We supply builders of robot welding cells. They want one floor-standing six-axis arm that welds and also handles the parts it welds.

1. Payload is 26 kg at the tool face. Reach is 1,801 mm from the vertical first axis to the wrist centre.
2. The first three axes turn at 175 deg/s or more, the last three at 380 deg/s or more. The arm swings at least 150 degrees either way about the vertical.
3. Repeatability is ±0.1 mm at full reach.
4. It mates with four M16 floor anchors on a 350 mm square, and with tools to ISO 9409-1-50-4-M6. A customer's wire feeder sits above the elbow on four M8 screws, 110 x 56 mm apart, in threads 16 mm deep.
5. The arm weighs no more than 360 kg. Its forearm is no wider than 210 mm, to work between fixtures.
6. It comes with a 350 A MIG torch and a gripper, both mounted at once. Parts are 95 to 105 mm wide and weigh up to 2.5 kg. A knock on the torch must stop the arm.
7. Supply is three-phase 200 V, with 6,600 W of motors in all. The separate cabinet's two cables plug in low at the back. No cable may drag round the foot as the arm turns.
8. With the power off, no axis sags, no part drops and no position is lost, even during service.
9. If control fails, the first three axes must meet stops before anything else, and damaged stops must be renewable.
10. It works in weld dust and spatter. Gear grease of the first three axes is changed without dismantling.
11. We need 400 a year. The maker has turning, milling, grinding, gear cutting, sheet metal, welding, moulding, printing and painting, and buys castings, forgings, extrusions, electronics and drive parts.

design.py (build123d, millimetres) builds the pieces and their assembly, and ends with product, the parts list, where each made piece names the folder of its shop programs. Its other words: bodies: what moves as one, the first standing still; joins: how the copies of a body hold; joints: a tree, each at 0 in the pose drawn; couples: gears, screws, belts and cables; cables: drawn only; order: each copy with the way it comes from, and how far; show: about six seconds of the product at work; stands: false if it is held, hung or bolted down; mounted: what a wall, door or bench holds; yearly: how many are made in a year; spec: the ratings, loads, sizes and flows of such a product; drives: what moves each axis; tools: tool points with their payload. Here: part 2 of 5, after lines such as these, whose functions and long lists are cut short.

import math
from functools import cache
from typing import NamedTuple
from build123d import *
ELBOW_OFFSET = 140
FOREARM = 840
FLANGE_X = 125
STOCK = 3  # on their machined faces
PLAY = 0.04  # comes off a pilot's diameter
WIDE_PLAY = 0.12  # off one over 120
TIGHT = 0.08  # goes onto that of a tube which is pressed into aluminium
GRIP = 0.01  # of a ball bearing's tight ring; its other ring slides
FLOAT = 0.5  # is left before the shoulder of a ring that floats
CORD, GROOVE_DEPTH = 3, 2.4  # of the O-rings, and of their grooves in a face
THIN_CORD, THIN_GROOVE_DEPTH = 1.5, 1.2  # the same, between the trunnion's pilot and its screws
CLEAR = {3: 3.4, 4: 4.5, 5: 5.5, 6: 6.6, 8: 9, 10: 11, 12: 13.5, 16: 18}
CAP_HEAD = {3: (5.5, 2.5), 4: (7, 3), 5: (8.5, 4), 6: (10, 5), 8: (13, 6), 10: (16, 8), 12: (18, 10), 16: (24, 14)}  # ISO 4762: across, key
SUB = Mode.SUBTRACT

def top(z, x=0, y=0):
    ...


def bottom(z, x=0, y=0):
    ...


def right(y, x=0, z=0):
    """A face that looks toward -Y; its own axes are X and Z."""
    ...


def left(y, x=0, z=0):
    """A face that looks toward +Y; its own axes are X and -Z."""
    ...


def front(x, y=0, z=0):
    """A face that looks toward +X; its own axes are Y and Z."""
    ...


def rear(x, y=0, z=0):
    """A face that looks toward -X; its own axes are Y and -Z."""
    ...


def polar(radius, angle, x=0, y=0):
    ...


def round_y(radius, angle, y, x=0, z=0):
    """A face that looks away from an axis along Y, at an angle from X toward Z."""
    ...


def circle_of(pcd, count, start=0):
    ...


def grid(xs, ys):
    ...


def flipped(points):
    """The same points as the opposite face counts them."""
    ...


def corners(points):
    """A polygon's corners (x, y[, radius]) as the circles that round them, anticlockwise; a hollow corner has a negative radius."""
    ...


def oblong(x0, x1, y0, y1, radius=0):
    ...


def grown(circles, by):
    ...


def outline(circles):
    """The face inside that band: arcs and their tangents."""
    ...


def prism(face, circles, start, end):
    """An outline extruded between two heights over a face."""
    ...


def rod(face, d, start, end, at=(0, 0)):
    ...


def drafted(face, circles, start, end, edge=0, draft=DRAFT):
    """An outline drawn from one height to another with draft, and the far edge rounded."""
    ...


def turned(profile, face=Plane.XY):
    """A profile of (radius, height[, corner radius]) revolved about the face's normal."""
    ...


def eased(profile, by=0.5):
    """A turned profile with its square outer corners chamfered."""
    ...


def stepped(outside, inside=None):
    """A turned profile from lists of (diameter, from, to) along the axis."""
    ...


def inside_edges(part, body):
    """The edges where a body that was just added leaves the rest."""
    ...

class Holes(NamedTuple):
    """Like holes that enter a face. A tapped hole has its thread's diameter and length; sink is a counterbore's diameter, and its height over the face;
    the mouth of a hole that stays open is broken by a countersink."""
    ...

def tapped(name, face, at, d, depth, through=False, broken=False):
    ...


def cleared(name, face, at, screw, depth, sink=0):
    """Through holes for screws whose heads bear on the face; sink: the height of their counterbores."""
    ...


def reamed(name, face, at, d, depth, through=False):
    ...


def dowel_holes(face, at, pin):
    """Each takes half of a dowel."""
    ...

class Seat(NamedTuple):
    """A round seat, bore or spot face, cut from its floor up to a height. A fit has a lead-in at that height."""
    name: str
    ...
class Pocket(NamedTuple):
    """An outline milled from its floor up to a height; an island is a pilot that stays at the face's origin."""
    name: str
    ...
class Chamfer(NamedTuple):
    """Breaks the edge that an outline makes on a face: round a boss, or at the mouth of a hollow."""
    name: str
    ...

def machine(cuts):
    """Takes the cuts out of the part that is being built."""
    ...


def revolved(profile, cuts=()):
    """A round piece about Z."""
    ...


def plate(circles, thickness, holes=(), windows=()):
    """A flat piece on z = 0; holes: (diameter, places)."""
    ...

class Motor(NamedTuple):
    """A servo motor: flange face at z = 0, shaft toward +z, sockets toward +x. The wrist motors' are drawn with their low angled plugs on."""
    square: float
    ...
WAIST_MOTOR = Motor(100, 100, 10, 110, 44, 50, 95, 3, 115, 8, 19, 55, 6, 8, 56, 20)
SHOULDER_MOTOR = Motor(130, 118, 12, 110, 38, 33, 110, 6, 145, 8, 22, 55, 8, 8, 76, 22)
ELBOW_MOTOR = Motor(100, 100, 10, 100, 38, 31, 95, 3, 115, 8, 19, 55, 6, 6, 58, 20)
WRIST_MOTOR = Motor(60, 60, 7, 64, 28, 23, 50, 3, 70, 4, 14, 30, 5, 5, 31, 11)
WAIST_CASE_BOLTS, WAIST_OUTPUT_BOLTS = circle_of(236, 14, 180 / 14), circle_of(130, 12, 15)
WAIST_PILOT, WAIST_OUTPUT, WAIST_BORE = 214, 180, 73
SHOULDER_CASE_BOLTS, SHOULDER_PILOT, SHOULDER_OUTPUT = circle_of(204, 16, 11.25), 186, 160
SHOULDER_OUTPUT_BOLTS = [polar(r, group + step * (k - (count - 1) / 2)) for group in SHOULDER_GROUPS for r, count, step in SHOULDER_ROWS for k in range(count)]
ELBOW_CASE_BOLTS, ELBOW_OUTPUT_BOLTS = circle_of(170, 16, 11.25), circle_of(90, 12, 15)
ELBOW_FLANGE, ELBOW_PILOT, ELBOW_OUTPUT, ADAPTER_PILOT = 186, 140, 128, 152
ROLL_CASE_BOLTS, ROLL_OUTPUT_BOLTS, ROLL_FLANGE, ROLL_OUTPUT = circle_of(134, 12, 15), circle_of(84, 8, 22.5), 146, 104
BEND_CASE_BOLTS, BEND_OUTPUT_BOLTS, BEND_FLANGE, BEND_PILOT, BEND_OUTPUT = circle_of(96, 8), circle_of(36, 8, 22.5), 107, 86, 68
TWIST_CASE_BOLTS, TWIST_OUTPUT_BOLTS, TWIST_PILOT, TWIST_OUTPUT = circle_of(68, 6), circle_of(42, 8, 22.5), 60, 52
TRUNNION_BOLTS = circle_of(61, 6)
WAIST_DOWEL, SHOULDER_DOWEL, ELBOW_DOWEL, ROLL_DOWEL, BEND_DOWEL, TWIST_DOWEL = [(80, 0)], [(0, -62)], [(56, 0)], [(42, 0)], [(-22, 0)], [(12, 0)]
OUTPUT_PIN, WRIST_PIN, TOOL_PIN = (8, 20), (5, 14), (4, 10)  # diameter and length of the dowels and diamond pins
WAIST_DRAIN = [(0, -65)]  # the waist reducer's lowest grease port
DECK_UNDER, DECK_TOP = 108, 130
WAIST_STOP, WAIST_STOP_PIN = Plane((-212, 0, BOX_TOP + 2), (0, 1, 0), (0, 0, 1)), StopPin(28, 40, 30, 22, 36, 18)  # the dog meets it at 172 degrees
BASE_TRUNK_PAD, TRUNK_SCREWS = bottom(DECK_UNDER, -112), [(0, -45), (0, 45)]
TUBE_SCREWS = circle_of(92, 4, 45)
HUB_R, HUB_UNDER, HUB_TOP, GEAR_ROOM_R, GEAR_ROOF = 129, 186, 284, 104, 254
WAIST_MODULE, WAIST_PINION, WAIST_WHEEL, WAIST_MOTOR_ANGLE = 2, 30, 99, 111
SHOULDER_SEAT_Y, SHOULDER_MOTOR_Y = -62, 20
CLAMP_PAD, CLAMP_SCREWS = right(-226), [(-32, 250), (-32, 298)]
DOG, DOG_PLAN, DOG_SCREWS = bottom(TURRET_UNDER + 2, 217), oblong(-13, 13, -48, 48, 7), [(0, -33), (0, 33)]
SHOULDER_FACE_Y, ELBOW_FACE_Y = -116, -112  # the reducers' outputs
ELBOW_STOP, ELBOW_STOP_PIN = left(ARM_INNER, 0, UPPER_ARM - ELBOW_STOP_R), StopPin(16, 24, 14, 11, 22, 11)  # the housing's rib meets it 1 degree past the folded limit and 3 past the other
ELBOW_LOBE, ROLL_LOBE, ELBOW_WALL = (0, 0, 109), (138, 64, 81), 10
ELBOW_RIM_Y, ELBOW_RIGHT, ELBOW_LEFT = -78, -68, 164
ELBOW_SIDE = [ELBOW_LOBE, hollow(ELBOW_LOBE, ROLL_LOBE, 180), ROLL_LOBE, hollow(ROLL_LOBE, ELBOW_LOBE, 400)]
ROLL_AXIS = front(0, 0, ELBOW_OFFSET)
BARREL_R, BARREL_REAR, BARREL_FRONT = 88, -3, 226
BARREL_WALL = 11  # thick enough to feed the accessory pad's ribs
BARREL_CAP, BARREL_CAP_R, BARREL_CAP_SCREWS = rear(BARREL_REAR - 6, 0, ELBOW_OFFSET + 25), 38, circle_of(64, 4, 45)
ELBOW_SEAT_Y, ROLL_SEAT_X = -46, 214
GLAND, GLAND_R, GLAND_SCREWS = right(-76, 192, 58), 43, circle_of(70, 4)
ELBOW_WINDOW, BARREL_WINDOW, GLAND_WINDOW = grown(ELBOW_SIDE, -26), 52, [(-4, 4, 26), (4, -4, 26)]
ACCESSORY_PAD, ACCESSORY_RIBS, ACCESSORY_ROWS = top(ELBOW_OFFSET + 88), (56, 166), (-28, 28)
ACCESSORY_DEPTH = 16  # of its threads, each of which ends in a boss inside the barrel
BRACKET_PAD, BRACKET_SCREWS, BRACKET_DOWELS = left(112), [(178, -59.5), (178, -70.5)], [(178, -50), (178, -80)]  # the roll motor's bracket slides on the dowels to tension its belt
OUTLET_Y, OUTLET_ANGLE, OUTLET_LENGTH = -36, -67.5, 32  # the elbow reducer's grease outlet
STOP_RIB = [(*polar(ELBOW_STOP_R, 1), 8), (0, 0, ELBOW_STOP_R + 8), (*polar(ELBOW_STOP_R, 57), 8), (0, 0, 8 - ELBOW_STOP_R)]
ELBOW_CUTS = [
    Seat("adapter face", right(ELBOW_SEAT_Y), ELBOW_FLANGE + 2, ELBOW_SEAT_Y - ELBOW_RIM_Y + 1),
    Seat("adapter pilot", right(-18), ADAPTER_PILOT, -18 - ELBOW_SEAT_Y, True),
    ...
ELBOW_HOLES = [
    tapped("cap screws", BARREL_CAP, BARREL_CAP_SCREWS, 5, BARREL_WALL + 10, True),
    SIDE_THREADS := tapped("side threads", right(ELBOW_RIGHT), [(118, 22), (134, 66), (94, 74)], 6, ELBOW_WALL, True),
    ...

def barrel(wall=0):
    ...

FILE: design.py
@cache
def elbow_skin():
    rib = lambda x: oblong(x - 11, x + 11, ELBOW_OFFSET + 40, ACCESSORY_PAD.origin.Z + 0.5, 5)
    with BuildPart() as elbow:
        add([drafted(right(0), ELBOW_SIDE, 0, -ELBOW_LEFT - STOCK, 14, draft=1), drafted(right(0), ELBOW_SIDE, 0, -ELBOW_RIGHT, 16)])
        add(barrel())
        fillet(inside_edges(elbow, barrel()), 14)
        add([turned([(0, -40), (104, -40), (102.5, ELBOW_RIM_Y, 3), (0, ELBOW_RIM_Y)], left(0)),
             rod(BARREL_CAP, 2 * BARREL_CAP_R + 2, -14, 0), drafted(GLAND, [(0, 0, GLAND_R + 1)], -76, 2, 2, draft=1), drafted(GLAND, [(0, 0, GLAND_R + 1)], -76, -112, 32)])
        add([*(drafted(right(0), rib(x), 0, way * 39, 3) for x in ACCESSORY_RIBS for way in (1, -1)),
             *(drafted(right(0), oblong(BARREL_FRONT - 22, BARREL_FRONT - 1, ELBOW_OFFSET - 8, ELBOW_OFFSET + 8, 4), way * 76, way * (BARREL_R + 1), 1.5) for way in (1, -1)),  # zero marks
             *(drafted(right(0), oblong(-6, 26, -ELBOW_LOBE[2] - 3, -100, 3), 0, end, 1.5) for end in (28, -12)),  # pad under the lobe
             drafted(right(0), STOP_RIB, 50, -ELBOW_RIM_Y + 11, 2)])
    return elbow.part


@cache
def elbow_core():
    """The motor room, with its openings for the cover, both reducers, the barrel cap and the conduits."""
    inner = grown(ELBOW_SIDE, -ELBOW_WALL)
    seat = ELBOW_SEAT_Y - STOCK
    with BuildPart() as room:
        add([drafted(right(0), inner, 0, -ELBOW_LEFT + 14, 8, draft=1), drafted(right(0), inner, 0, -ELBOW_RIGHT - ELBOW_WALL, 8)])
        add(barrel(BARREL_WALL))
        add([turned([(0, -90), (106, -90), (106, -20, 4), (0, -20)], left(0)), rod(ROLL_AXIS, 164, ROLL_SEAT_X - 16, 260),
             prism(BRACKET_PAD, oblong(170, 230, -89, -41, 6), -24, -2), prism(BRACKET_PAD, oblong(171, 186, -87, -43, 6), -3, STOCK),
             *(prism(ACCESSORY_PAD, oblong(x - 10, x + 10, -38, 38, 8), -19, 0) for x in ACCESSORY_RIBS),
             *(rod(ACCESSORY_PAD, 16, -ACCESSORY_DEPTH - 8, 0, p) for p in ACCESSORY_THREADS.at),
             prism(GLAND, [(x, GLAND_SCREWS[1][1], 7) for x in (0, 10)], -20, 0)], mode=SUB)  # the last is a rib for the gland's top screw
        add([drafted(right(0), ELBOW_WINDOW, -ELBOW_LEFT + 20, -ELBOW_LEFT - 30),
             turned([(0, -110), (90, -110), (91, seat), (73, seat), (73, -10), (0, -10)], left(0)),
             rod(BARREL_CAP, BARREL_WINDOW, -24, 0), rod(BARREL_CAP, 2 * BARREL_CAP_R + 2, 0, 30), turned([(0, 160), (57, 160), (57, ROLL_SEAT_X + STOCK), (70, ROLL_SEAT_X + STOCK), (70, 260), (0, 260)], ROLL_AXIS),
             drafted(GLAND, GLAND_WINDOW, 25, -44, 10, draft=0.5)])
    return room.part


def elbow_casting():
    with BuildPart() as casting:
        add(elbow_skin())
        add(elbow_core(), mode=SUB)
    return casting.part


def make_elbow_housing():
    with BuildPart() as elbow:
        add(elbow_casting())
        machine(ELBOW_CUTS + ELBOW_HOLES)
    return elbow.part


# ================================================================ forearm

NECK_X, NECK_FLANGE_R, NECK_R = 283, 61, 49
FOREARM_HALF, FORK_R, FORK_GAP, FORK_ROOT, FOREARM_WALL = 90, 67.5, 48, 722, 7
FOREARM_SIDE = [(408, -31, 14), (FOREARM, 0, FORK_R), (408, 31, 14)]
FOREARM_COVER = [(474, 0, 41), (FOREARM, 0, 62)]
BELT_ROOM, BELT_FLOOR, LIP = grown(FOREARM_COVER, -8.5), 58, 8
BEND_MOTOR_X, TWIST_MOTOR_X = FOREARM - 190, FOREARM - 295  # for belts of 495 and 705
MOTOR_WINDOW, PLATE_SCREWS = (-44, 33, 32), grid((-50, 39), (-10, 10))  # from the motor's axis: back, front, half height
SCREW_LINE = grown(FOREARM_COVER, -4.25)
FOREARM_COVER_SCREWS = [(SCREW_LINE[0][0] - SCREW_LINE[0][2], 0), (FOREARM + SCREW_LINE[1][2], 0),
                        *((x, way * (SCREW_LINE[0][2] + (SCREW_LINE[1][2] - SCREW_LINE[0][2]) * (x - SCREW_LINE[0][0]) / (FOREARM - SCREW_LINE[0][0]))) for x in (558, 676, 792) for way in (1, -1))]

NUT_PLATE_SCREWS = [(486, 0), (516, -15), (516, 15)]
TUBE_SPAN = 144  # of the bend guard tube's legs
TUBE_FITTING = right(-BELT_FLOOR, FOREARM - TUBE_SPAN)
HOUSING_FACE, HOUSING_PILOT, HOUSING_PCD = right(-61, FOREARM), 80, 89  # of the wrist bearing's housing
HOUSING_SCREWS = circle_of(HOUSING_PCD, 4, 45)
FOREARM_CLAMP_AT, HAND_WINDOW = (454, 4), oblong(446, 492, -20, 20, 8)  # the leads' clamp is reached from the left belt room

FOREARM_CUTS = [
    Seat("neck face", rear(NECK_X - 3), 2 * NECK_FLANGE_R + 6, 7),
    Seat("roll reducer seat", rear(NECK_X), ROLL_OUTPUT, 3, True),
    Seat("guard tube seat", rear(NECK_X + 12), 40, 12, True),
    Seat("bend reducer face", left(BELT_FLOOR, FOREARM), BEND_FLANGE + 1, FOREARM_HALF - BELT_FLOOR + 1),
    Seat("bend reducer pilot", left(FORK_GAP - 1, FOREARM), BEND_PILOT, BELT_FLOOR - FORK_GAP + 1, True),
    Pocket("bend motor plate face", left(BELT_FLOOR, BEND_MOTOR_X), oblong(-60, 49, -31, 31, 7), 3),
    Seat("bearing housing face", HOUSING_FACE, 102, 5),
    Seat("bearing housing pilot", right(1 - FORK_GAP, FOREARM), HOUSING_PILOT, 1 - FORK_GAP - HOUSING_FACE.origin.Y, True),
    Pocket("twist motor plate face", right(-BELT_FLOOR, TWIST_MOTOR_X), oblong(-60, 49, -31, 31, 7), 3),
    Seat("tube fitting face", TUBE_FITTING, 22, 3),
    tapped("tube fitting", TUBE_FITTING, [(0, 0)], 12, 8, True),
    tapped("bearing housing screws", HOUSING_FACE, HOUSING_SCREWS, 4, 8),
    tapped("clamp post", right(-BELT_FLOOR - 2), [FOREARM_CLAMP_AT], 5, 10, True),
    dowel_holes(rear(NECK_X), ROLL_DOWEL, WRIST_PIN),
    tapped("roll reducer screws", rear(NECK_X), ROLL_OUTPUT_BOLTS, 8, 18),
    tapped("bend reducer screws", left(BELT_FLOOR, FOREARM), BEND_CASE_BOLTS, 5, BELT_FLOOR - FORK_GAP, True),
    *(tapped("motor plate screws", face, PLATE_SCREWS, 4, 8, True) for face in (left(BELT_FLOOR, BEND_MOTOR_X), right(-BELT_FLOOR, TWIST_MOTOR_X))),
    *(tapped("cover screws", face, FOREARM_COVER_SCREWS, 4, LIP, True) for face in (left(FOREARM_HALF), right(-FOREARM_HALF))),
]
FOREARM_TIES = [Holes("holes that tie the casting to the fixture", face, [*grid([478], (-27, 27)), *grid([704], (-37, 37))], 6.5, 10, through=True) for face in (left(BELT_FLOOR + 2), right(-BELT_FLOOR - 2))]


@cache
def forearm_skin():
    """Whole, with the fork still filled."""
    with BuildPart() as half:
        add(drafted(right(0), FOREARM_SIDE, 0, FOREARM_HALF, draft=1))
        add(prism(Plane.XY, corners([(380, -52), (426, -FOREARM_HALF), (426, -100), (380, -100)]), -80, 80), mode=SUB)
        fillet([e for e in half.edges() if e.center().Y < -60 and not e.is_interior and e.bounding_box().min.Y > -FOREARM_HALF - 1 and (e.bounding_box().max.Y < -56 and e.length > 10)], 5)
    neck = turned([(0, NECK_X - 10), (NECK_FLANGE_R, NECK_X - 4.5), (NECK_FLANGE_R + 0.3, NECK_X + 16, 8), (NECK_R + 2, NECK_X + 46, 60), (NECK_R - 1, 380, 100), (41, 412), (0, 412)], front(0))
    with BuildPart() as forearm:
        add([half.part, half.part.mirror(Plane.XZ)])
        add(neck)
        add([drafted(right(0), oblong(NECK_X - 2, NECK_X + 16, -6, 6, 3), way * 52, way * (NECK_FLANGE_R + 4), 1.5) for way in (1, -1)])  # zero marks
    return forearm.part


@cache
def forearm_cores():
    """The motor room with the neck's bore and both belt rooms, and the gap of the fork."""
    back, ahead, high = MOTOR_WINDOW
    under_lip = [(431, -32.5, 4), (FOREARM, 0, FORK_R - 7.2), (431, 32.5, 4)]
    side = corners([(404, -38, 8), (FORK_ROOT - 9, -53.5, 8), (FORK_ROOT - 9, 53.5, 8), (404, 38, 8)])
    with BuildPart() as room:
        for way in (1, -1):
            add([drafted(right(0), side, 0, way * (BELT_FLOOR - 8), 5),
                 drafted(right(0), under_lip, way * (FOREARM_HALF - LIP), way * (BELT_FLOOR + 2), 2, draft=1),
                 drafted(right(0), BELT_ROOM, way * FOREARM_HALF, way * (FOREARM_HALF - LIP - 1), draft=1), drafted(right(0), BELT_ROOM, way * FOREARM_HALF, way * (FOREARM_HALF + 20))])
        add([prism(Plane.XY, corners([(FORK_ROOT - 20, way * 15), (FORK_ROOT + 20, way * (BELT_FLOOR - 8), 3), (FORK_ROOT - 20, way * (BELT_FLOOR - 8))]), -53, 53) for way in (1, -1)])
        add(prism(Plane.XY, corners([(405, -62, 4), (424, -80, 3), (433, -80, 3), (433, 80, 3), (424, 80, 3), (405, 62, 4)]), -35, 35))
        add([*(prism(right(0, x), oblong(back, ahead, -high, high, 5), -BELT_FLOOR - 4, BELT_FLOOR + 4) for x in (BEND_MOTOR_X, TWIST_MOTOR_X)), prism(right(0), HAND_WINDOW, -BELT_FLOOR - 4, 12 - BELT_FLOOR),
             turned([(0, 250), (17, 250), (17, NECK_X + 28, 4), (NECK_R - FOREARM_WALL - 1, NECK_X + 42, 12), (NECK_R - FOREARM_WALL - 2, 378, 40), (34, 415), (0, 415)], front(0))])
        add(rod(right(0, FOREARM), 100, BELT_FLOOR, BELT_FLOOR + 7), mode=SUB)  # boss of the wrist bearing
    with BuildPart() as fork:
        add(prism(Plane.XY, corners([(FORK_ROOT, -22, 14), (FORK_ROOT + 30, -FORK_GAP, 14), (930, -FORK_GAP), (930, FORK_GAP), (FORK_ROOT + 30, FORK_GAP, 14), (FORK_ROOT, 22, 14)]), -90, 90))
        add([rod(left(0, FOREARM), BEND_PILOT - 2 * STOCK, 0, BELT_FLOOR + 2), rod(right(0, FOREARM), HOUSING_PILOT - 2 * STOCK, 0, BELT_FLOOR + 7)])
    return room.part, fork.part


def forearm_casting():
    with BuildPart() as casting:
        add(forearm_skin())
        add(list(forearm_cores()), mode=SUB)
    return casting.part


def make_forearm():
    with BuildPart() as forearm:
        add(forearm_casting())
        machine(FOREARM_CUTS + FOREARM_TIES)
    return forearm.part


# ================================================================ wrist body

WRIST_R, WRIST_HALF, NOSE_R, NOSE_X = 52, 45, 43, 74
BEND_FACE_Y, BEND_HEADS_Y, TRUNNION_FACE_Y, TRUNNION_PILOT = 33, 28, -40, 50
WRIST_O_RING, TRUNNION_O_RING = 55, 51  # bores of those that seal the grease in at both reducers and at the trunnion
WRIST_FLOOR, WRIST_POCKET = -28, [(3.5, 3), (35, 30), (3.5, 30)]  # four pockets under the floor leave a rib along Y, and a wedge to the front and to the rear
WRIST_PORTS = [tapped("grease inlet", round_y(WRIST_R, 69, 15), [(0, 0)], 6, 12, True),
               tapped("grease outlet", Plane((46, *polar(41.3, -70)), (1, 0, 0), (0, *polar(1, -70))), [(0, 0)], 6, 16, True)]
WRIST_CUTS = [
    Seat("room for the bend reducer", left(BEND_FACE_Y + 2), BEND_PILOT + 4, 12),
    *(Seat("cheek", face, 2 * WRIST_R - 2, 4) for face in (left(WRIST_HALF), right(-WRIST_HALF))),
    Seat("bend reducer seat", left(BEND_FACE_Y), BEND_OUTPUT, 2, True),
    Seat("trunnion face", right(TRUNNION_FACE_Y), 72, 7),
    Seat("O-ring seat of the trunnion", right(TRUNNION_FACE_Y + THIN_GROOVE_DEPTH), TRUNNION_O_RING + 2 * THIN_CORD, THIN_GROOVE_DEPTH),
    Seat("trunnion pilot and screw face", right(BEND_HEADS_Y), TRUNNION_PILOT, BEND_HEADS_Y - TRUNNION_FACE_Y - THIN_GROOVE_DEPTH, True),
    Seat("nose face", front(NOSE_X), 2 * NOSE_R + 4, 8),
    Seat("twist reducer pilot", front(51), TWIST_PILOT, NOSE_X - 51, True),
    BEND_OUTPUT_HOLES := cleared("bend reducer screws", right(BEND_HEADS_Y), BEND_OUTPUT_BOLTS, 6, BEND_FACE_Y - BEND_HEADS_Y),
    dowel_holes(left(BEND_FACE_Y), BEND_DOWEL, WRIST_PIN),
    tapped("trunnion screws", right(TRUNNION_FACE_Y), TRUNNION_BOLTS, 4, 9),
    tapped("twist reducer screws", front(NOSE_X), TWIST_CASE_BOLTS, 4, 10),
]


@cache
def wrist_skin():
    nose = turned([(0, 0), (NOSE_R - 6, 0), (NOSE_R, 64), (NOSE_R, NOSE_X + 2), (0, NOSE_X + 8)], front(0))
    with BuildPart() as wrist:
        add(turned([(0, -WRIST_HALF - 7), (WRIST_R, 1 - WRIST_HALF, 2), (WRIST_R, WRIST_HALF - 1, 2), (0, WRIST_HALF + 7)], left(0)))  # coned for draft until the cheeks are faced
        add(nose)
        fillet(inside_edges(wrist, nose), 5)
        add([drafted(Plane.XY, corners([(u * x, v * y, 3.5) for x, y in WRIST_POCKET]), -WRIST_R - 1, WRIST_FLOOR - 7, 1.5, draft=3) for u, v in grid((-1, 1), (-1, 1))], mode=SUB)
    return wrist.part


@cache
def wrist_core():
    with BuildPart() as room:
        add(turned([(0, -26), (22, -26), (41, -24, 5), (41, BEND_HEADS_Y - STOCK, 5), (0, BEND_HEADS_Y - STOCK)], left(0)))
        split(bisect_by=top(WRIST_FLOOR))
        add(turned([(0, -70), (33, -70), (33, TRUNNION_FACE_Y - STOCK), (22, TRUNNION_FACE_Y - STOCK), (22, 0), (9, 0), (9, BEND_FACE_Y + 5), (42, BEND_FACE_Y + 5), (42, 70), (0, 70)], left(0)))
        add(turned([(0, 0), (26, 0), (27, 40), (27, 100), (0, 100)], front(0)))
    return room.part


def wrist_casting():
    with BuildPart() as casting:
        add(wrist_skin())
        add(wrist_core(), mode=SUB)
    return casting.part


def make_wrist_body():
    with BuildPart() as wrist:
        add(wrist_casting())
        machine(WRIST_CUTS + WRIST_PORTS)
    return wrist.part


# ================================================================ gears

PRESSURE = math.radians(20)
BACKLASH, MITRE_BACKLASH = 0.02, 0.08  # off each tooth, in modules
MITRE_MODULE, MITRE_TEETH, MITRE_FACE, MITRE_BORE = 1.5, 24, 8, 14
TUBE_BEARING_D, LEAD_TUBE_D, LEAD_TUBE_WALL, LEAD_TUBE_R = 10, 6, 0.5, 12  # two guard tubes, on small sealed bearings, keep the tool's lead off the wrist's fast shafts
SHAFT_BORE = TUBE_BEARING_D + 2 * GRIP  # with room for retaining compound
MITRE_SET_SCREW = tapped("set screw", front(12, 0, 23), [(0, 0)], 3, 12.2 - MITRE_BORE / 2, True)


def half_tooth(module, teeth, radius, backlash=BACKLASH):
    """Half the angle that an involute tooth fills at a radius."""
    involute = lambda angle: math.tan(angle) - angle
    pitch = module * teeth / 2
    return math.degrees((math.pi / 2 - backlash) / teeth + involute(PRESSURE) - involute(math.acos(min(1, pitch * math.cos(PRESSURE) / radius))))


def spur_outline(module, teeth):
    pitch, step = module * teeth / 2, 360 / teeth
    radii = (pitch - 0.85 * module, pitch, pitch + module)
    edges = []
    for k in range(teeth):
        rise, fall, after = ([polar(r, at + way * half_tooth(module, teeth, r)) for r in radii] for at, way in ((k * step, -1), (k * step, 1), ((k + 1) * step, -1)))
        edges += [Edge.make_three_point_arc(*rise), Edge.make_line(rise[2], fall[2]), Edge.make_three_point_arc(*fall[::-1]),
                  Edge.make_three_point_arc(fall[0], polar(pitch - 1.25 * module, (k + 0.5) * step), after[0])]
    return Face(Wire(edges))


def keyway(shaft, key):
    """In a hub, toward +x; DIN 6885."""
    return oblong(0, shaft / 2 + 0.42 * key + 0.3, -key / 2, key / 2)


class Gear(NamedTuple):
    module: float
    teeth: int
    start: float
    end: float
    blank: list
    holes: list = []
    motor: Motor = None


def gear(g):
    with BuildPart() as part:
        add(revolved(g.blank))
        with BuildSketch(top(g.start - 1)):
            Circle(g.module * (g.teeth / 2 + 3))
            add(spur_outline(g.module, g.teeth), mode=SUB)
        extrude(amount=g.end - g.start + 2, mode=SUB)
        if g.motor:
            add(prism(Plane.XY, keyway(g.motor.shaft, g.motor.key), 0, g.end + 1), mode=SUB)
        machine(g.holes)
    return part.part


CENTRE_GEAR_SCREWS = cleared("screws", top(242), circle_of(108, 6), 6, 20)
GEAR_BEARING_Z = 252 - FLOAT  # its outer ring floats in the turret
CENTRE_GEAR = Gear(WAIST_MODULE, WAIST_WHEEL, 222, 242, stepped([(80 - PLAY, 218, 222), (WAIST_MODULE * (WAIST_WHEEL + 2), 222, 242), (82, 242, GEAR_BEARING_Z), (75 + GRIP, GEAR_BEARING_Z, 262)], [(68, 218, 262)]), [CENTRE_GEAR_SCREWS])
WAIST_PINION_GEAR = Gear(WAIST_MODULE, WAIST_PINION, 41, 63, stepped([(38, 5, 41), (WAIST_MODULE * (WAIST_PINION + 2), 41, 63)], [(WAIST_MOTOR.shaft, 5, 55.5), (27, 55.5, 63)]), [], WAIST_MOTOR)


def make_centre_gear():
    return gear(CENTRE_GEAR)


def make_waist_pinion():
    return gear(WAIST_PINION_GEAR)


def make_mitre_gear():
    """Stock spiral mitre gear; the cone's apex is the origin, and the teeth are drawn straight."""
    pitch, lean = MITRE_MODULE * MITRE_TEETH / 2, math.sqrt(0.5)
    toe = 1 - MITRE_FACE * lean / pitch
    heel = lambda over: (pitch + over * MITRE_MODULE * lean, pitch - over * MITRE_MODULE * lean)  # radius and height on the back cone
    flank = [(heel(over)[0] / heel(over)[1], half_tooth(MITRE_MODULE, MITRE_TEETH / lean, pitch / lean + over * MITRE_MODULE, MITRE_BACKLASH) / lean) for over in (-1.25, -0.6, 0, 0.5, 1.1)]
    ring = [(slope, 360 * k / MITRE_TEETH + angle) for k in range(MITRE_TEETH) for slope, angle in [(s, -a) for s, a in flank] + flank[::-1]]
    tip, root = heel(1), heel(-1.6)
    with BuildPart() as mitre:
        add(revolved([(MITRE_BORE / 2, root[1] * toe), (root[0] * toe, root[1] * toe), (tip[0] * toe, tip[1] * toe), tip, root, (12, root[1]), (12, 25.5), (9.5, 26), (9.5, 27), (MITRE_BORE / 2, 27)], [MITRE_SET_SCREW]))
        with BuildPart(mode=SUB):
            add(turned([(9, 10), (30, 10), (30, 22), (16, 22)]))
            add(Solid.make_loft([Wire.make_polygon([(*polar(slope * z, angle), z) for slope, angle in ring]) for z in (9, 23)], ruled=True), mode=SUB)
    return mitre.part


# ================================================================ servo motors

def motor_section(m):
    """The body's outline, relieved at the corners for the screws."""
    with BuildSketch() as section:
        RectangleRounded(m.body, m.body, m.body / (3.5 if m.body < m.square else 12))
        with Locations(*m.bolts):
            Circle(CAP_HEAD[m.screw][0] / 2 + 1, mode=SUB)
        with Locations(*circle_of(m.pcd + 8, 4, 45)):
            Circle(CAP_HEAD[m.screw][0] / 2 + 2, mode=SUB)
    return section.sketch


def power_socket(m):
    """The middle of its outer face."""
    return m.body / 2 + m.socket, 0, -m.flange - 0.68 * m.stator


def encoder_socket(m):
    return m.body / 2 + m.socket * (1 if m is WRIST_MOTOR else 0.4), 0, -m.flange - m.stator - m.brake - (0.22 if m is WRIST_MOTOR else 0.4) * m.encoder


def motor_stator(m):
    x, _, z = power_socket(m)
    back = -m.flange - m.stator
    with BuildPart() as stator:
        add([prism(Plane.XY, oblong(-m.square / 2, m.square / 2, -m.square / 2, m.square / 2, m.square / (4.6 if m.body < m.square else 9)), -m.flange, 0),
             turned(stepped([(m.pilot - PLAY, -1, m.pilot_h)])),
             prism(front(0, 0, z), oblong(-0.8 * m.socket, 0.8 * m.socket, -0.7 * m.socket, 0.7 * m.socket, 3), m.body / 2 - 2, x)])
        extrude(Pos(0, 0, back) * motor_section(m), m.stator)
        add(turned(stepped([(m.rotor + 1, back - 1, -m.flange - 8), (m.shaft + 6.1, -m.flange - 8, m.pilot_h + 1)])), mode=SUB)
        machine([m.holes])
    return stator.part


def motor_rotor(m):
    """Shaft with its key, magnet drum, brake disc and code disc."""
    back = -m.flange - m.stator
    tail = back - m.brake
    with BuildPart() as rotor:
        add(turned(stepped([(0.4 * m.body, tail - 9, tail - 6), (m.shaft, tail - 6, back - 8), (m.rotor, back - 8, back - 4), (m.shaft, back - 4, back + 8),
                            (m.rotor, back + 8, -m.flange - 10), (m.shaft + 6, -m.flange - 10, m.pilot_h + 2), (m.shaft, m.pilot_h + 2, m.shaft_l)])))
        add(prism(front(0), [(0, m.pilot_h + 6 + m.key / 2, m.key / 2), (0, m.shaft_l - 2 - m.key / 2, m.key / 2)], m.shaft / 2 - 2, m.shaft / 2 + 0.42 * m.key))
        machine([m.end_hole])
    return rotor.part


def motor_brake(m):
    back = -m.flange - m.stator
    with BuildPart() as brake:
        extrude(Pos(0, 0, back - m.brake) * motor_section(m), m.brake)
        add(turned(stepped([(m.shaft + 0.1, back - m.brake - 1, back - 8.3), (m.rotor + 1, back - 8.3, back + 1)])), mode=SUB)
    return brake.part


def motor_encoder(m):
    tail, r = -m.flange - m.stator - m.brake, 0.39 * m.body + 2
    x = encoder_socket(m)[0]
    with BuildPart() as encoder:
        add(turned([(0, tail), (r + 3, tail), (r + 3, tail - 5), (r, tail - 6), (r - 1, tail - m.encoder, m.encoder / 5), (0, tail - m.encoder)]))
        add(drafted(bottom(tail), oblong(0, x, -0.8 * m.socket, 0.8 * m.socket, 4), 0.1 * m.encoder, m.encoder - 1, 2, draft=0.5))
        if m is not WRIST_MOTOR:
            add([rod(bottom(tail), 7, m.encoder - 1, m.encoder + 1.5, p) for p in circle_of(1.2 * r, 4, 45)])  # heads of the cover's screws
        add(rod(bottom(tail), 1.6 * r, -1, 0.7 * m.encoder), mode=SUB)
    return encoder.part


def motor_parts(m):
    return motor_stator(m), motor_rotor(m), motor_brake(m), motor_encoder(m)


# ================================================================ reducers: case, output and input of each

WAIST_CASE_HOLES = cleared("case screws", bottom(HUB_UNDER - 24), WAIST_CASE_BOLTS, 10, 24)
WAIST_CARRIER_THREADS = tapped("output", bottom(DECK_TOP), WAIST_OUTPUT_BOLTS, 12, 21)
WAIST_DRAIN_THREAD = tapped("drain", bottom(DECK_TOP), flipped(WAIST_DRAIN), 10, 10)
WAIST_INPUT_THREADS = tapped("wheel", top(222), CENTRE_GEAR_SCREWS.at, 6, 14, True)
SHOULDER_CASE_HOLES = cleared("case screws", bottom(SHOULDER_SEAT_Y - 20), SHOULDER_CASE_BOLTS, 10, 20)
SHOULDER_CARRIER_THREADS = tapped("output", bottom(SHOULDER_FACE_Y), SHOULDER_OUTPUT_BOLTS, 10, 22)
ELBOW_CASE_HOLES = cleared("case screws", bottom(ELBOW_SEAT_Y - 26), ELBOW_CASE_BOLTS, 8, 16)

ELBOW_CARRIER_THREADS = tapped("output", bottom(ELBOW_FACE_Y), ELBOW_OUTPUT_BOLTS, 10, 22)
ROLL_OUTPUT_HOLES = cleared("output screws", bottom(209), ROLL_OUTPUT_BOLTS, 8, NECK_X - 209, 10)
ROLL_INPUT_THREADS = tapped("pulley", bottom(189), circle_of(55, 6), 4, 7, True)
BEND_CASE_HOLES = cleared("case screws", top(BELT_FLOOR + 10), BEND_CASE_BOLTS, 5, 10)
BEND_OUTPUT_THREADS = tapped("output", bottom(BEND_FACE_Y), BEND_OUTPUT_BOLTS, 6, 12)
TWIST_OUTPUT_THREADS = tapped("output", top(104), TWIST_OUTPUT_BOLTS, 4, 11)
SHOULDER_SUN_END, ELBOW_SUN_END = 80, 72  # from the motor's flange
WAIST_GROOVE, SHOULDER_GROOVE, ELBOW_GROOVE, TWIST_GROOVE = (WAIST_PILOT - 5, 192, 196), (SHOULDER_PILOT - 5, -54, -50), (ELBOW_PILOT - 5, -52, -48), (WRIST_O_RING, 56, 60)


def face_groove(o_ring, z):
    """For an O-ring of that bore, in an output's face."""
    return turned([(o_ring / 2 - 0.5, z), (o_ring / 2 + 3.5, z), (o_ring / 2 + 3.5, z + GROOVE_DEPTH), (o_ring / 2 - 0.5, z + GROOVE_DEPTH)])


def cycloidal_case(outside, output, ring, holes):
    """Its pin ring stands between the two main bearings."""
    start, end = outside[0][1], outside[-1][2]
    return revolved(stepped(outside, [(output + 0.06, start, ring[1]), ring, (output + 0.06, ring[2], end)]), [holes])


def cycloidal_carrier(output, ring, inside, cuts, o_ring=0):
    start, end = inside[0][1], inside[-1][2]
    d, a, b = ring[0] - 0.1, ring[1] - 0.05, ring[2] + 0.05
    pilot = output - (WIDE_PLAY if output > 120 else PLAY)
    with BuildPart() as carrier:
        add(revolved(stepped([(pilot, start, a), (d, a, b), (pilot, b, end)], inside), cuts))
        if o_ring:
            add(face_groove(o_ring, start), mode=SUB)
    return carrier.part


def sun_shaft(m, sleeve, sun, end):
    """A reducer's input gear, bored and keyed for its motor; a taper of 20 degrees leads the lip seal onto it."""
    start = m.pilot_h + 2
    with BuildPart() as shaft:
        add(revolved(stepped([(sleeve, start, 57), (sun, 57, end)], [(m.shaft, start, m.shaft_l + 0.5), (CLEAR[m.end_screw], m.shaft_l + 0.5, end)])))
        add(turned([(sleeve / 2 - 2, start), (sleeve / 2 + 2, start), (sleeve / 2 + 2, start + 11)]), mode=SUB)
        add(prism(Plane.XY, keyway(m.shaft, m.key), 0, m.shaft_l), mode=SUB)
    return shaft.part


def make_waist_reducer():
    ring, pilot = (160, 160, 182), WAIST_PILOT - WIDE_PLAY
    return (cycloidal_case([(pilot, 140, HUB_UNDER - 24), (256, HUB_UNDER - 24, HUB_UNDER), (pilot, HUB_UNDER, 192), WAIST_GROOVE, (pilot, 196, 204)], WAIST_OUTPUT, ring, WAIST_CASE_HOLES),
            cycloidal_carrier(WAIST_OUTPUT, ring, [(WAIST_BORE, DECK_TOP, 176), (90.1, 176, 204)],
                              [WAIST_CARRIER_THREADS, WAIST_DRAIN_THREAD, Holes("grease way", top(204), WAIST_DRAIN, 6, 204 - DECK_TOP - 8, through=True), dowel_holes(bottom(DECK_TOP), WAIST_DOWEL, OUTPUT_PIN)], 90),
            revolved(stepped([(90, 176.2, 208), (124, 208, 222)], [(68, 176.2, 217), (80, 217, 222)]), [WAIST_INPUT_THREADS]))


def make_shoulder_reducer():
    ring, pilot = (140, -84, -62), SHOULDER_PILOT - WIDE_PLAY
    return (cycloidal_case([(pilot, -110, SHOULDER_SEAT_Y - 20), (221, SHOULDER_SEAT_Y - 20, SHOULDER_SEAT_Y), (pilot, SHOULDER_SEAT_Y, -54), SHOULDER_GROOVE, (pilot, -50, -41)], SHOULDER_OUTPUT, ring, SHOULDER_CASE_HOLES),
            cycloidal_carrier(SHOULDER_OUTPUT, ring, [(30, SHOULDER_FACE_Y, -60), (26.2, -60, -38)], [SHOULDER_CARRIER_THREADS, dowel_holes(bottom(SHOULDER_FACE_Y), SHOULDER_DOWEL, OUTPUT_PIN)], 60),
            sun_shaft(SHOULDER_MOTOR, 40, 26, SHOULDER_SUN_END))


def make_elbow_reducer():
    ring, pilot, flange = (112, -82, -64), ELBOW_PILOT - WIDE_PLAY, ELBOW_SEAT_Y - 10
    return (cycloidal_case([(152, -106, flange - 16), (ELBOW_FLANGE, flange - 16, flange), (pilot, flange, -52), ELBOW_GROOVE, (pilot, -48, -43)], ELBOW_OUTPUT, ring, ELBOW_CASE_HOLES),
            cycloidal_carrier(ELBOW_OUTPUT, ring, [(30, ELBOW_FACE_Y, -90), (24.2, -90, -76), (36, -76, -42)], [ELBOW_CARRIER_THREADS, dowel_holes(bottom(ELBOW_FACE_Y), ELBOW_DOWEL, OUTPUT_PIN)], 60),
            sun_shaft(ELBOW_MOTOR, 35, 24, ELBOW_SUN_END))


def make_roll_reducer():
    ring, flange = (97, 232, 250), BARREL_FRONT + 0.5
    return (cycloidal_case([(110, 202, ROLL_SEAT_X), (ROLL_FLANGE - WIDE_PLAY, ROLL_SEAT_X, flange), (118 - PLAY, flange, 274)], ROLL_OUTPUT, ring, cleared("case screws", top(flange), ROLL_CASE_BOLTS, 5, flange - ROLL_SEAT_X)),
            cycloidal_carrier(ROLL_OUTPUT, ring, [(46.1, 200, 205), (56.1, 205, 215), (46.1, 215, 225), (36, 225, NECK_X)], [ROLL_OUTPUT_HOLES, dowel_holes(top(NECK_X), ROLL_DOWEL, WRIST_PIN)]),
            revolved(stepped([(44 - PLAY, 183, 189), (66, 189, 196), (46, 196, 205.05), (56, 205.05, 214.95), (46, 214.95, 224.8)], [(36, 183, 224.8)]), [ROLL_INPUT_THREADS]))


def make_bend_reducer():
    """Circular spline with crossed roller bearing, flexspline with output, wave generator."""
    m = WRIST_MOTOR
    with BuildPart() as flexspline:
        add(revolved(stepped([(BEND_OUTPUT - PLAY, BEND_FACE_Y, 40.05), (75.9, 40.05, 47.95), (BEND_OUTPUT - PLAY, 47.95, 51.9), (63.5, 51.9, 61)], [(0, BEND_FACE_Y, 51), (61.7, 51, 61)]),
                     [BEND_OUTPUT_THREADS, dowel_holes(bottom(BEND_FACE_Y), BEND_DOWEL, WRIST_PIN)]))
        add(face_groove(WRIST_O_RING, BEND_FACE_Y), mode=SUB)
    with BuildPart() as wave:
        add(revolved(stepped([(61.5, 53, 61.9), (m.shaft + 4, 61.9, 72), (m.shaft, 72, 87)])))
        add(prism(front(0), [(0, 76, m.key / 2), (0, 83, m.key / 2)], m.shaft / 2 - 2, m.shaft / 2 + 0.42 * m.key))
    return (revolved(stepped([(BEND_PILOT - PLAY, 36, BELT_FLOOR), (BEND_FLANGE, BELT_FLOOR, BELT_FLOOR + 10), (44, BELT_FLOOR + 10, 71)],
                             [(BEND_OUTPUT + 0.06, 36, 40), (76, 40, 48), (BEND_OUTPUT + 0.06, 48, 52), (63.7, 52, 62), (m.shaft + 4.1, 62, 71)]), [BEND_CASE_HOLES]),
            flexspline.part, wave.part)


def make_twist_reducer():
    return (revolved(stepped([(TWIST_PILOT - PLAY, 52, TWIST_GROOVE[1]), TWIST_GROOVE, (TWIST_PILOT - PLAY, TWIST_GROOVE[2], NOSE_X), (76, NOSE_X, NOSE_X + 8), (56, NOSE_X + 8, 99)],
                             [(15.1, 52, 61.9), (44, 61.9, 74), (TWIST_OUTPUT + 0.06, 74, 76), (58, 76, 80), (TWIST_OUTPUT + 0.06, 80, 99)]), [cleared("case screws", top(NOSE_X + 8), TWIST_CASE_BOLTS, 4, 8)]),
            revolved(stepped([(43.8, 63, 74.1), (TWIST_OUTPUT - PLAY, 74.1, 76.05), (57.9, 76.05, 79.95), (TWIST_OUTPUT - PLAY, 79.95, 104)], [(42, 63, 73), (15.1, 73, 99.2), (TUBE_BEARING_D + 1, 99.2, 104)]),
                     [TWIST_OUTPUT_THREADS, dowel_holes(top(104), TWIST_DOWEL, TOOL_PIN)]),
            revolved(stepped([(MITRE_BORE - PLAY, 12, 27), (15, 27, 62), (41.8, 62, 71), (15, 71, 99)], [(SHAFT_BORE, 12, 99)])))


# ================================================================ turned pieces of the joints

WAIST_TUBE_MOUTH, WAIST_TUBE_BORE, BUSH_SEAT, BUSH_SEAT_DEPTH = 286, 60, 62, 6  # the cables sweep over a bush in its mouth
WAIST_TUBE = eased([(52, DECK_UNDER - 6), (52, DECK_UNDER), ((WAIST_BORE - PLAY) / 2, DECK_UNDER), ((WAIST_BORE - PLAY) / 2, 138), (32.5, 138), (32.5, 283), (31.5, WAIST_TUBE_MOUTH), (BUSH_SEAT / 2, WAIST_TUBE_MOUTH),
                    *((d / 2, WAIST_TUBE_MOUTH - BUSH_SEAT_DEPTH) for d in (BUSH_SEAT, WAIST_TUBE_BORE)), (WAIST_TUBE_BORE / 2, DECK_UNDER - 6)])  # its taper leads the lip seal on
WAIST_TUBE_HOLES = cleared("screws", bottom(DECK_UNDER - 6), TUBE_SCREWS, 5, 6)
ROLL_TUBE_MOUTH, ROLL_TUBE_BORE = 150, 30
ROLL_TUBE = stepped([(34, ROLL_TUBE_MOUTH, NECK_X), (40 + TIGHT, NECK_X, NECK_X + 12)], [(ROLL_TUBE_BORE, ROLL_TUBE_MOUTH, NECK_X + 12)])
ELBOW_MOTOR_Y = -18
ADAPTER = stepped([(ELBOW_FLANGE, ELBOW_SEAT_Y - 10, ELBOW_SEAT_Y), (ADAPTER_PILOT - WIDE_PLAY, ELBOW_SEAT_Y, ELBOW_MOTOR_Y)],
                  [(ELBOW_PILOT, ELBOW_SEAT_Y - 10, -39), (44, -39, -33), (52, -33, ELBOW_MOTOR_Y - 4), (ELBOW_MOTOR.pilot, ELBOW_MOTOR_Y - 4, ELBOW_MOTOR_Y)])
ADAPTER_HOLES = [cleared("reducer screws", bottom(ELBOW_SEAT_Y - 10), ELBOW_CASE_BOLTS, 8, 10), tapped("motor screws", top(ELBOW_MOTOR_Y), ELBOW_MOTOR.bolts, 8, 15),
                 tapped("grease outlet", Plane((*polar(ADAPTER_PILOT / 2, -OUTLET_ANGLE), OUTLET_Y), (0, 0, 1), (*polar(1, -OUTLET_ANGLE), 0)), [(0, 0)], 10, 10)]
ROLL_RING = eased([(59, BARREL_FRONT + 0.5), (75, BARREL_FRONT + 0.5), (75, 250), (73.5, 253), (73.5, NECK_X - 4), (59, NECK_X - 4)], 1)
ROLL_RING_HOLES = cleared("screws", top(270), ROLL_CASE_BOLTS, 5, 270 - BARREL_FRONT, 10)
# The cross shaft is located by its inner bearing, whose outer ring is tight; the outer bearing is tight on the shaft, and floats in the trunnion.
TRUNNION = stepped([(38, 27, 34), (TRUNNION_PILOT - PLAY, 34, -TRUNNION_FACE_Y), (70, -TRUNNION_FACE_Y, 45), (53, 45, 50 - FLOAT), (50 - GRIP, 50 - FLOAT, 62)],
                   [(28 - GRIP, 27, 34), (24, 34, 42), (22, 42, 55 - FLOAT), (28 + GRIP, 55 - FLOAT, 62)])
TRUNNION_HOLES = cleared("screws", top(45), TRUNNION_BOLTS, 4, 5)
CROSS_SHAFT = stepped([(MITRE_BORE - PLAY, 12, 27), (15 - 2 * GRIP, 27, 54), (15 + GRIP, 54, 62), (19, 62, 63), (22, 63, 64.5), (18 - PLAY, 64.5, 76.5)], [(SHAFT_BORE, 12, 76.5)])
CROSS_SHAFT_KEYWAY = Pocket("keyway", front(6.5), [(0, 68.5, 2), (0, 72.5, 2)], 4)  # DIN 6885, 4 x 4 x 8
# The wrist bearing is pressed into this housing and slides on the trunnion, so that two jacking screws draw both off whole
BEARING_HOUSING = stepped([(HOUSING_PILOT - PLAY, 49, 61), (98, 61, 64.5)], [(72 - GRIP, 49, 62), (66, 62, 64.5)])
HOUSING_HOLES = [cleared("screws", top(64.5), HOUSING_SCREWS, 4, 3.5), tapped("jacking threads", top(64.5), circle_of(HOUSING_PCD, 2, 90), 4, 3.5, True)]
NOSE = eased([(38.1, NOSE_X + 0.3), (NOSE_R, NOSE_X + 0.3), (NOSE_R, 85), (34, 101.5), (28.5, 101.5), (28.5, NOSE_X + 8), (38.1, NOSE_X + 8)])
NOSE_HOLES = cleared("screws", top(91), TWIST_CASE_BOLTS, 4, 9, 11)
SLIP_RING_D, SLIP_RING_FROM = 12.5, 105  # a capsule in the flange
# ISO 9409-1-50-4-M6
FLANGE = stepped([(63, 102, FLANGE_X)], [(TWIST_OUTPUT, 102, 104), (SLIP_RING_D, 104, FLANGE_X - 6), (31.5, FLANGE_X - 6, FLANGE_X)])
FLANGE_BOLTS, FLANGE_PIN = circle_of(50, 4, 45), [(0, 25)]
FLANGE_HOLES = [cleared("screws", top(115), TWIST_OUTPUT_BOLTS, 4, 11, FLANGE_X - 115 + 0.5), tapped("tool threads", top(FLANGE_X), FLANGE_BOLTS, 6, 12), reamed("pin hole", top(FLANGE_X), FLANGE_PIN, 6, 8),
                reamed("dowel", top(FLANGE_X - 6), TWIST_DOWEL, TOOL_PIN[0], FLANGE_X - 6 - 103, True)]
BEND_TUBE_START, BEND_TUBE_BEND, BEND_TUBE_END, TWIST_TUBE_LEG, TWIST_TUBE_END = 27, 72, BELT_FLOOR - 10, 24, 104  # from the wrist's centre
TUBE_BEARINGS = (13, 95), (13, 68)  # along the twist reducer's hollow shaft, and along the cross shaft
STOP_SLEEVE = stepped([(42, 0, 25)], [(CLEAR[12], 0, 6), (32, 6, 25)])
EYE_POST_ACROSS, EYE_POST_HEIGHT = 24, 90
EYE_POST_HOLES = [tapped("eye", top(EYE_POST_HEIGHT), [(0, 0)], 12, 24), tapped("stud", bottom(0), [(0, 0)], 12, 24)]


def make_waist_guard_tube():
    return revolved(WAIST_TUBE, [WAIST_TUBE_HOLES])


def make_roll_guard_tube():
    return revolved(ROLL_TUBE)


def guard_tube(*points):
    """Bent through points of the XZ plane; it starts along Z."""
    with BuildPart() as tube:
        with BuildLine(Plane.XZ) as path:
            FilletPolyline(*points, radius=LEAD_TUBE_R)
        with BuildSketch(top(points[0][1], points[0][0])):
            Circle(LEAD_TUBE_D / 2)
            Circle(LEAD_TUBE_D / 2 - LEAD_TUBE_WALL, mode=SUB)
        sweep(path=path.line)
    return tube.part


def make_bend_guard_tube():
    """A U out of the cross shaft and back into the forearm, inside the belt's loop."""
    crest = BEND_TUBE_BEND + LEAD_TUBE_R
    return guard_tube((0, BEND_TUBE_START), (0, crest), (-TUBE_SPAN, crest), (-TUBE_SPAN, BEND_TUBE_END))


def make_twist_guard_tube():
    """An L from the slip ring into the cross shaft. With a leg in each hollow shaft it stands still in the wrist, and shuts the grease out."""
    return guard_tube((0, TWIST_TUBE_END), (0, 0), (-TWIST_TUBE_LEG, 0))


def make_bearing_housing():
    return revolved(BEARING_HOUSING, HOUSING_HOLES)


def make_waist_stop_pin():
    return revolved(WAIST_STOP_PIN.profile)


def make_elbow_stop_pin():
    return revolved(ELBOW_STOP_PIN.profile)


def make_elbow_adapter():
    return revolved(ADAPTER, ADAPTER_HOLES)


def make_roll_ring():
    return revolved(ROLL_RING, [ROLL_RING_HOLES])


def make_trunnion():
    return revolved(TRUNNION, [TRUNNION_HOLES])


def make_cross_shaft():
    return revolved(CROSS_SHAFT, [CROSS_SHAFT_KEYWAY])


def make_wrist_nose():
    return revolved(NOSE, [NOSE_HOLES])


def make_tool_flange():
    return revolved(FLANGE, FLANGE_HOLES)


def make_stop_sleeve():
    return revolved(STOP_SLEEVE)


def make_eye_post():
    with BuildPart() as post:
        with BuildSketch():
            RegularPolygon(EYE_POST_ACROSS / 2, 6, major_radius=False)
        extrude(amount=EYE_POST_HEIGHT)
        machine(EYE_POST_HOLES)
    return post.part


# ================================================================ milled pieces: an outline on a face, its thickness under that face, and the cuts

class Block(NamedTuple):
    face: Plane
    circles: list
    thickness: float
    cuts: list


def milled(block):
    with BuildPart() as part:
        with BuildSketch(block.face):
            add(outline(block.circles))
        extrude(amount=-block.thickness)
        machine(block.cuts)
    return part.part


ROLL_MOTOR_X, ROLL_SPAN, ROLL_MOTOR_ANGLE, BELT_TAKE_UP = 160, 67.5, -58, 1.5  # for a belt of 325
ROLL_MOTOR_AT = polar(ROLL_SPAN, ROLL_MOTOR_ANGLE, 0, ELBOW_OFFSET)
ROLL_BRACKET = Block(front(187), corners([(ROLL_MOTOR_AT[0] - 31, ROLL_MOTOR_AT[1] - 31, 6), (80, ROLL_MOTOR_AT[1] - 31, 8), (94, 44, 8), (122, 44, 2), (122, 86, 2), (104, 86, 8), (70, ROLL_MOTOR_AT[1] + 31, 8), (ROLL_MOTOR_AT[0] - 31, ROLL_MOTOR_AT[1] + 31, 6)]), 187 - ROLL_MOTOR_X, [
    Pocket("motor plate", front(ROLL_MOTOR_X + 8), oblong(-10, BRACKET_PAD.origin.Y, 34, 128, 9), 20),
    Seat("motor pilot", rear(ROLL_MOTOR_X + 9, *ROLL_MOTOR_AT), WRIST_MOTOR.pilot, 9, True),
    tapped("motor screws", rear(ROLL_MOTOR_X, *ROLL_MOTOR_AT), WRIST_MOTOR.bolts, 4, 8, True),
    *(Pocket("slot for a dowel", BRACKET_PAD.offset(-1), [(x, y + end, 2.5 + PLAY / 2) for end in (-BELT_TAKE_UP, BELT_TAKE_UP)], 12) for x, y in BRACKET_DOWELS),
    Pocket("slot for the screws", BRACKET_PAD.offset(-1), [(x, y + end, CLEAR[5] / 2) for (x, y), end in zip(BRACKET_SCREWS, (BELT_TAKE_UP, -BELT_TAKE_UP))], 12)])
STOP_DOG = Block(top(31), DOG_PLAN, 31, [
    *(Pocket("shoulder", top(17), oblong(-24, 24, *sorted((way * 12, way * 60)), 9), 15) for way in (1, -1)),
    DOG_HOLES := cleared("screws", top(7), DOG_SCREWS, 10, 7, 10.5)])
CONDUIT_D, CONDUIT_PAIR = 24, [(0, -17), (0, 17)]  # the conduits are drawn without their corrugation
CONDUIT_BLOCK = Block(top(0), oblong(-19, 19, -39, 39, 2), 16, [
    tapped("conduit fittings", top(0), CONDUIT_PAIR, 25, 16, True),
    CONDUIT_BLOCK_THREADS := tapped("screws", rear(-19, 0, -8), [(0, 0), (-32.5, 0), (32.5, 0)], 4, 10)])
CONDUIT_WAYS, CONDUIT_UNDER = (-5, -33), 17  # across the upper arm's channel, and under its cover
SQUEEZE = 0.6  # comes off the way of a cable that is clamped
CONDUIT_CLAMP = Block(top(8), oblong(-36, 36, -CONDUIT_UNDER, 0, 1), 16, [
    *(Seat("conduit way", top(-9, x - sum(CONDUIT_WAYS) / 2, -CONDUIT_UNDER), CONDUIT_D - SQUEEZE, 18) for x in CONDUIT_WAYS),
    CONDUIT_CLAMP_HOLES := cleared("screws", left(0), [(-31, 0), (31, 0)], 4, CONDUIT_UNDER)])  # one half
# Diameter of each cable that rises through the waist, and its place across the two trunk clamps.
TRUNKS = {"upper signals": (14, -31), "upper power": (16, -13), "shoulder power": (9, 3), "shoulder encoder": (6, 14), "waist power": (9, 25), "waist encoder": (6, 35.5)}
TRUNK_SPLIT, TRUNK_CAP, TRUNK_HALF = 37, 15, 52
TRUNK_WAYS = [Seat("cable way", front(-9, y, TRUNK_SPLIT), d - SQUEEZE, 18) for d, y in TRUNKS.values()]
TRUNK_SADDLE = Block(front(8), corners([(-TRUNK_HALF, 0), (-38, 0), (-38, 10, 5), (38, 10, 5), (38, 0), (TRUNK_HALF, 0), (TRUNK_HALF, TRUNK_SPLIT), (-TRUNK_HALF, TRUNK_SPLIT)]), 16, [
    *TRUNK_WAYS, cleared("screws", top(TRUNK_SPLIT), TRUNK_SCREWS, 5, TRUNK_SPLIT)])
TRUNK_CLAMP = Block(front(8), oblong(-TRUNK_HALF, TRUNK_HALF, TRUNK_SPLIT, TRUNK_SPLIT + TRUNK_CAP, 2), 16, [
    *TRUNK_WAYS, TRUNK_CLAMP_HOLES := cleared("screws", top(TRUNK_SPLIT + TRUNK_CAP), TRUNK_SCREWS, 5, TRUNK_CAP)])

BAR_FRONT, GRIPPER_Y = FLANGE_X + 22, 260
SENSOR_BOLTS, GRIPPER_BOLTS = circle_of(48, 4, 22.5), circle_of(54, 4, 45)
SENSOR_DOWELS, GRIPPER_DOWELS, SENSOR_OUTPUT_DOWELS = grid([0], (-17, 17)), grid([0], (-20, 20)), grid((-14.5, 14.5), [0])  # a dowel and a diamond pin locate each part of the tool
BAR_PLAN, BAR_GROOVE_R = [(0, 0, 32), (GRIPPER_Y, 0, 36)], 5
TOOL_BAR = Block(rear(FLANGE_X - 5), BAR_PLAN, BAR_FRONT - FLANGE_X + 5, [
    Pocket("flange face", rear(FLANGE_X), oblong(-48, GRIPPER_Y + 52, -52, 52, 11), 6, island=(31.5 - PLAY)),
    Pocket("cable groove", rear(FLANGE_X + 14), [(-3, 0, BAR_GROOVE_R), (GRIPPER_Y, 0, BAR_GROOVE_R)], 20),
    Pocket("cable slot", rear(BAR_FRONT + 1), [(GRIPPER_Y - 16, 0, BAR_GROOVE_R), (GRIPPER_Y, 0, BAR_GROOVE_R)], 10),
    Pocket("slot for the pin", rear(FLANGE_X + 8), [(x, end - y, 3 + PLAY / 2) for x, y in FLANGE_PIN for end in (-1, 1)], 8),
    *(Chamfer("outline", face, BAR_PLAN) for face in (rear(FLANGE_X), front(BAR_FRONT))),
    Chamfer("cable groove", rear(FLANGE_X), [(24, 0, BAR_GROOVE_R), (GRIPPER_Y, 0, BAR_GROOVE_R)], True),
    Holes("sensor lead", front(BAR_FRONT), [(0, 0)], 8, 8, through=True),
    BAR_HOLES := cleared("flange screws", front(FLANGE_X + 15), FLANGE_BOLTS, 6, 15, 7.5),
    GRIPPER_HOLES := cleared("gripper screws", rear(FLANGE_X + 6, GRIPPER_Y), GRIPPER_BOLTS, 5, BAR_FRONT - FLANGE_X - 6, 6.5),
    *(Chamfer("counterbore", rear(FLANGE_X, GRIPPER_Y), [(x, y, GRIPPER_HOLES.sink[0] / 2)], True) for x, y in GRIPPER_BOLTS),
    tapped("sensor screws", front(BAR_FRONT), SENSOR_BOLTS, 4, 8),
    BAR_DOWEL_HOLES := dowel_holes(front(BAR_FRONT), [*SENSOR_DOWELS, *((GRIPPER_Y + x, y) for x, y in GRIPPER_DOWELS)], TOOL_PIN)])
SENSOR_FRONT, HOLDER_HALF, HOLDER_T = 182, 20, 5
SENSOR_OUTPUT_BOLTS, BRACKET_SIDE_SCREWS, BRACKET_SIDE_DOWELS = circle_of(22, 4, 45), [(181, 59), (229, 58), (223, 29)], [(193, 63), (229, 43)]
TORCH_BRACKET = Block(right(-HOLDER_HALF), corners([(SENSOR_FRONT, -22, 3), (214, -22, 8), (214, 16, 6), (236, 16, 4), (243, 72, 4), (168, 72, 4), (168, 47, 4), (SENSOR_FRONT, 36, 8)]), 2 * HOLDER_HALF, [
    TORCH_BRACKET_HOLES := cleared("sensor screws", front(204), SENSOR_OUTPUT_BOLTS, 5, 204 - SENSOR_FRONT, 10.5),
    tapped("plate screws", right(-HOLDER_HALF), BRACKET_SIDE_SCREWS, 5, 13), tapped("plate screws", left(HOLDER_HALF), flipped(BRACKET_SIDE_SCREWS), 5, 13),
    reamed("sensor dowels", front(214), SENSOR_OUTPUT_DOWELS, TOOL_PIN[0], 215 - SENSOR_FRONT, True),
    reamed("plate dowels", right(-HOLDER_HALF), BRACKET_SIDE_DOWELS, TOOL_PIN[0], 2 * HOLDER_HALF, True),
    END_SCREW_HOLE := Holes("end screw", front(236, 0, 28), [(0, 0)], 6, 12, "tap", sink=(12, 3))])
JAW_OPEN, JAW_STROKE, JAW_PINION_R, FINGER_SCREWS = 60, 16, 4, [(0, -186), (0, -198)]
FINGER = Block(front(12), corners([(JAW_OPEN, 178, 1), (JAW_OPEN + 26, 178, 2), (JAW_OPEN + 26, 262, 20), (JAW_OPEN + 17, 298, 2), (JAW_OPEN, 298, 2)]), 24, [
    FINGER_HOLES := cleared("screws", left(JAW_OPEN + 14), FINGER_SCREWS, 5, 14, 12.5)])
FINGER_PAD, FINGER_PAD_T = oblong(-11, 11, 245, 295, 3), 2


def make_roll_motor_bracket():
    return milled(ROLL_BRACKET)


def make_stop_dog():
    return milled(STOP_DOG)


def make_conduit_block():
    return milled(CONDUIT_BLOCK)


def make_conduit_clamp():
    return milled(CONDUIT_CLAMP)


def make_trunk_clamp():
    return milled(TRUNK_CLAMP)


def make_trunk_saddle():
    return milled(TRUNK_SADDLE)


def make_tool_bar():
    return milled(TOOL_BAR)


def make_torch_bracket():
    return milled(TORCH_BRACKET)


def make_finger():
    return milled(FINGER)


def make_finger_pad():
    return plate(FINGER_PAD, FINGER_PAD_T)


# ================================================================ covers and plates

COVER_T = 2
SOCKETS, SOCKET_BOLTS, SOCKET_PLATE_T = [(-135, 0), (-80, 0)], grid((-16, 16), (-51.5, 51.5)), 5  # Han 16 B cut-outs
SOCKET_THREADS = tapped("socket screws", top(SOCKET_PLATE_T), [(x + u, v) for x, _ in SOCKETS for u, v in SOCKET_BOLTS], 4, SOCKET_PLATE_T, True)
DRAIN_PORT_THREAD = tapped("drain port", top(SOCKET_PLATE_T), [(110, 0)], 12, SOCKET_PLATE_T, True)
CONDUIT_ANGLE, CLAMP_PLATE_T = 38, 4
CONDUIT_OUTLET = Plane((42, CLAMP_PAD.origin.Y + 19, 298), (0, 1, 0), (math.cos(math.radians(CONDUIT_ANGLE)), 0, math.sin(math.radians(CONDUIT_ANGLE))))
CONDUIT_BLOCK_SCREWS = [(p.X, p.Z) for p in (CONDUIT_OUTLET.from_local_coords((0, y, -8)) for y, _ in CONDUIT_BLOCK_THREADS.at)]
GLAND_T, MOTOR_PLATE_T, NUT_PLATE_T, WASHER_T = 6, 6, 6, 0.8
NUT_PLATE_THREADS = tapped("screws", top(NUT_PLATE_T), NUT_PLATE_SCREWS, 4, NUT_PLATE_T, True)
GLAND_THREADS = tapped("conduit fittings", top(GLAND_T), circle_of(36, 2, 315), 25, GLAND_T, True)
MOTOR_PLATE_THREADS = tapped("motor screws", top(MOTOR_PLATE_T), WRIST_MOTOR.bolts, 4, MOTOR_PLATE_T, True)
TORCH_TILT, NECK_BEND = 15, 30
TORCH = Plane((177, 0, 183), (math.sin(math.radians(TORCH_TILT)), 0, math.cos(math.radians(TORCH_TILT))), (math.cos(math.radians(TORCH_TILT)), 0, -math.sin(math.radians(TORCH_TILT))))
TORCH_LUG_SCREWS, TORCH_LUG_DOWELS = [(-54, 22), (-54, 70)], [(-46, 15), (-46, 77)]
on_torch = lambda x, z: (TORCH.from_local_coords((x, 0, z)).X, TORCH.from_local_coords((x, 0, z)).Z)
HOLDER_SCREWS = BRACKET_SIDE_SCREWS + [on_torch(*p) for p in TORCH_LUG_SCREWS]
HOLDER_DOWEL_HOLES = reamed("dowels", top(HOLDER_T), BRACKET_SIDE_DOWELS + [on_torch(*p) for p in TORCH_LUG_DOWELS], TOOL_PIN[0], HOLDER_T, True)
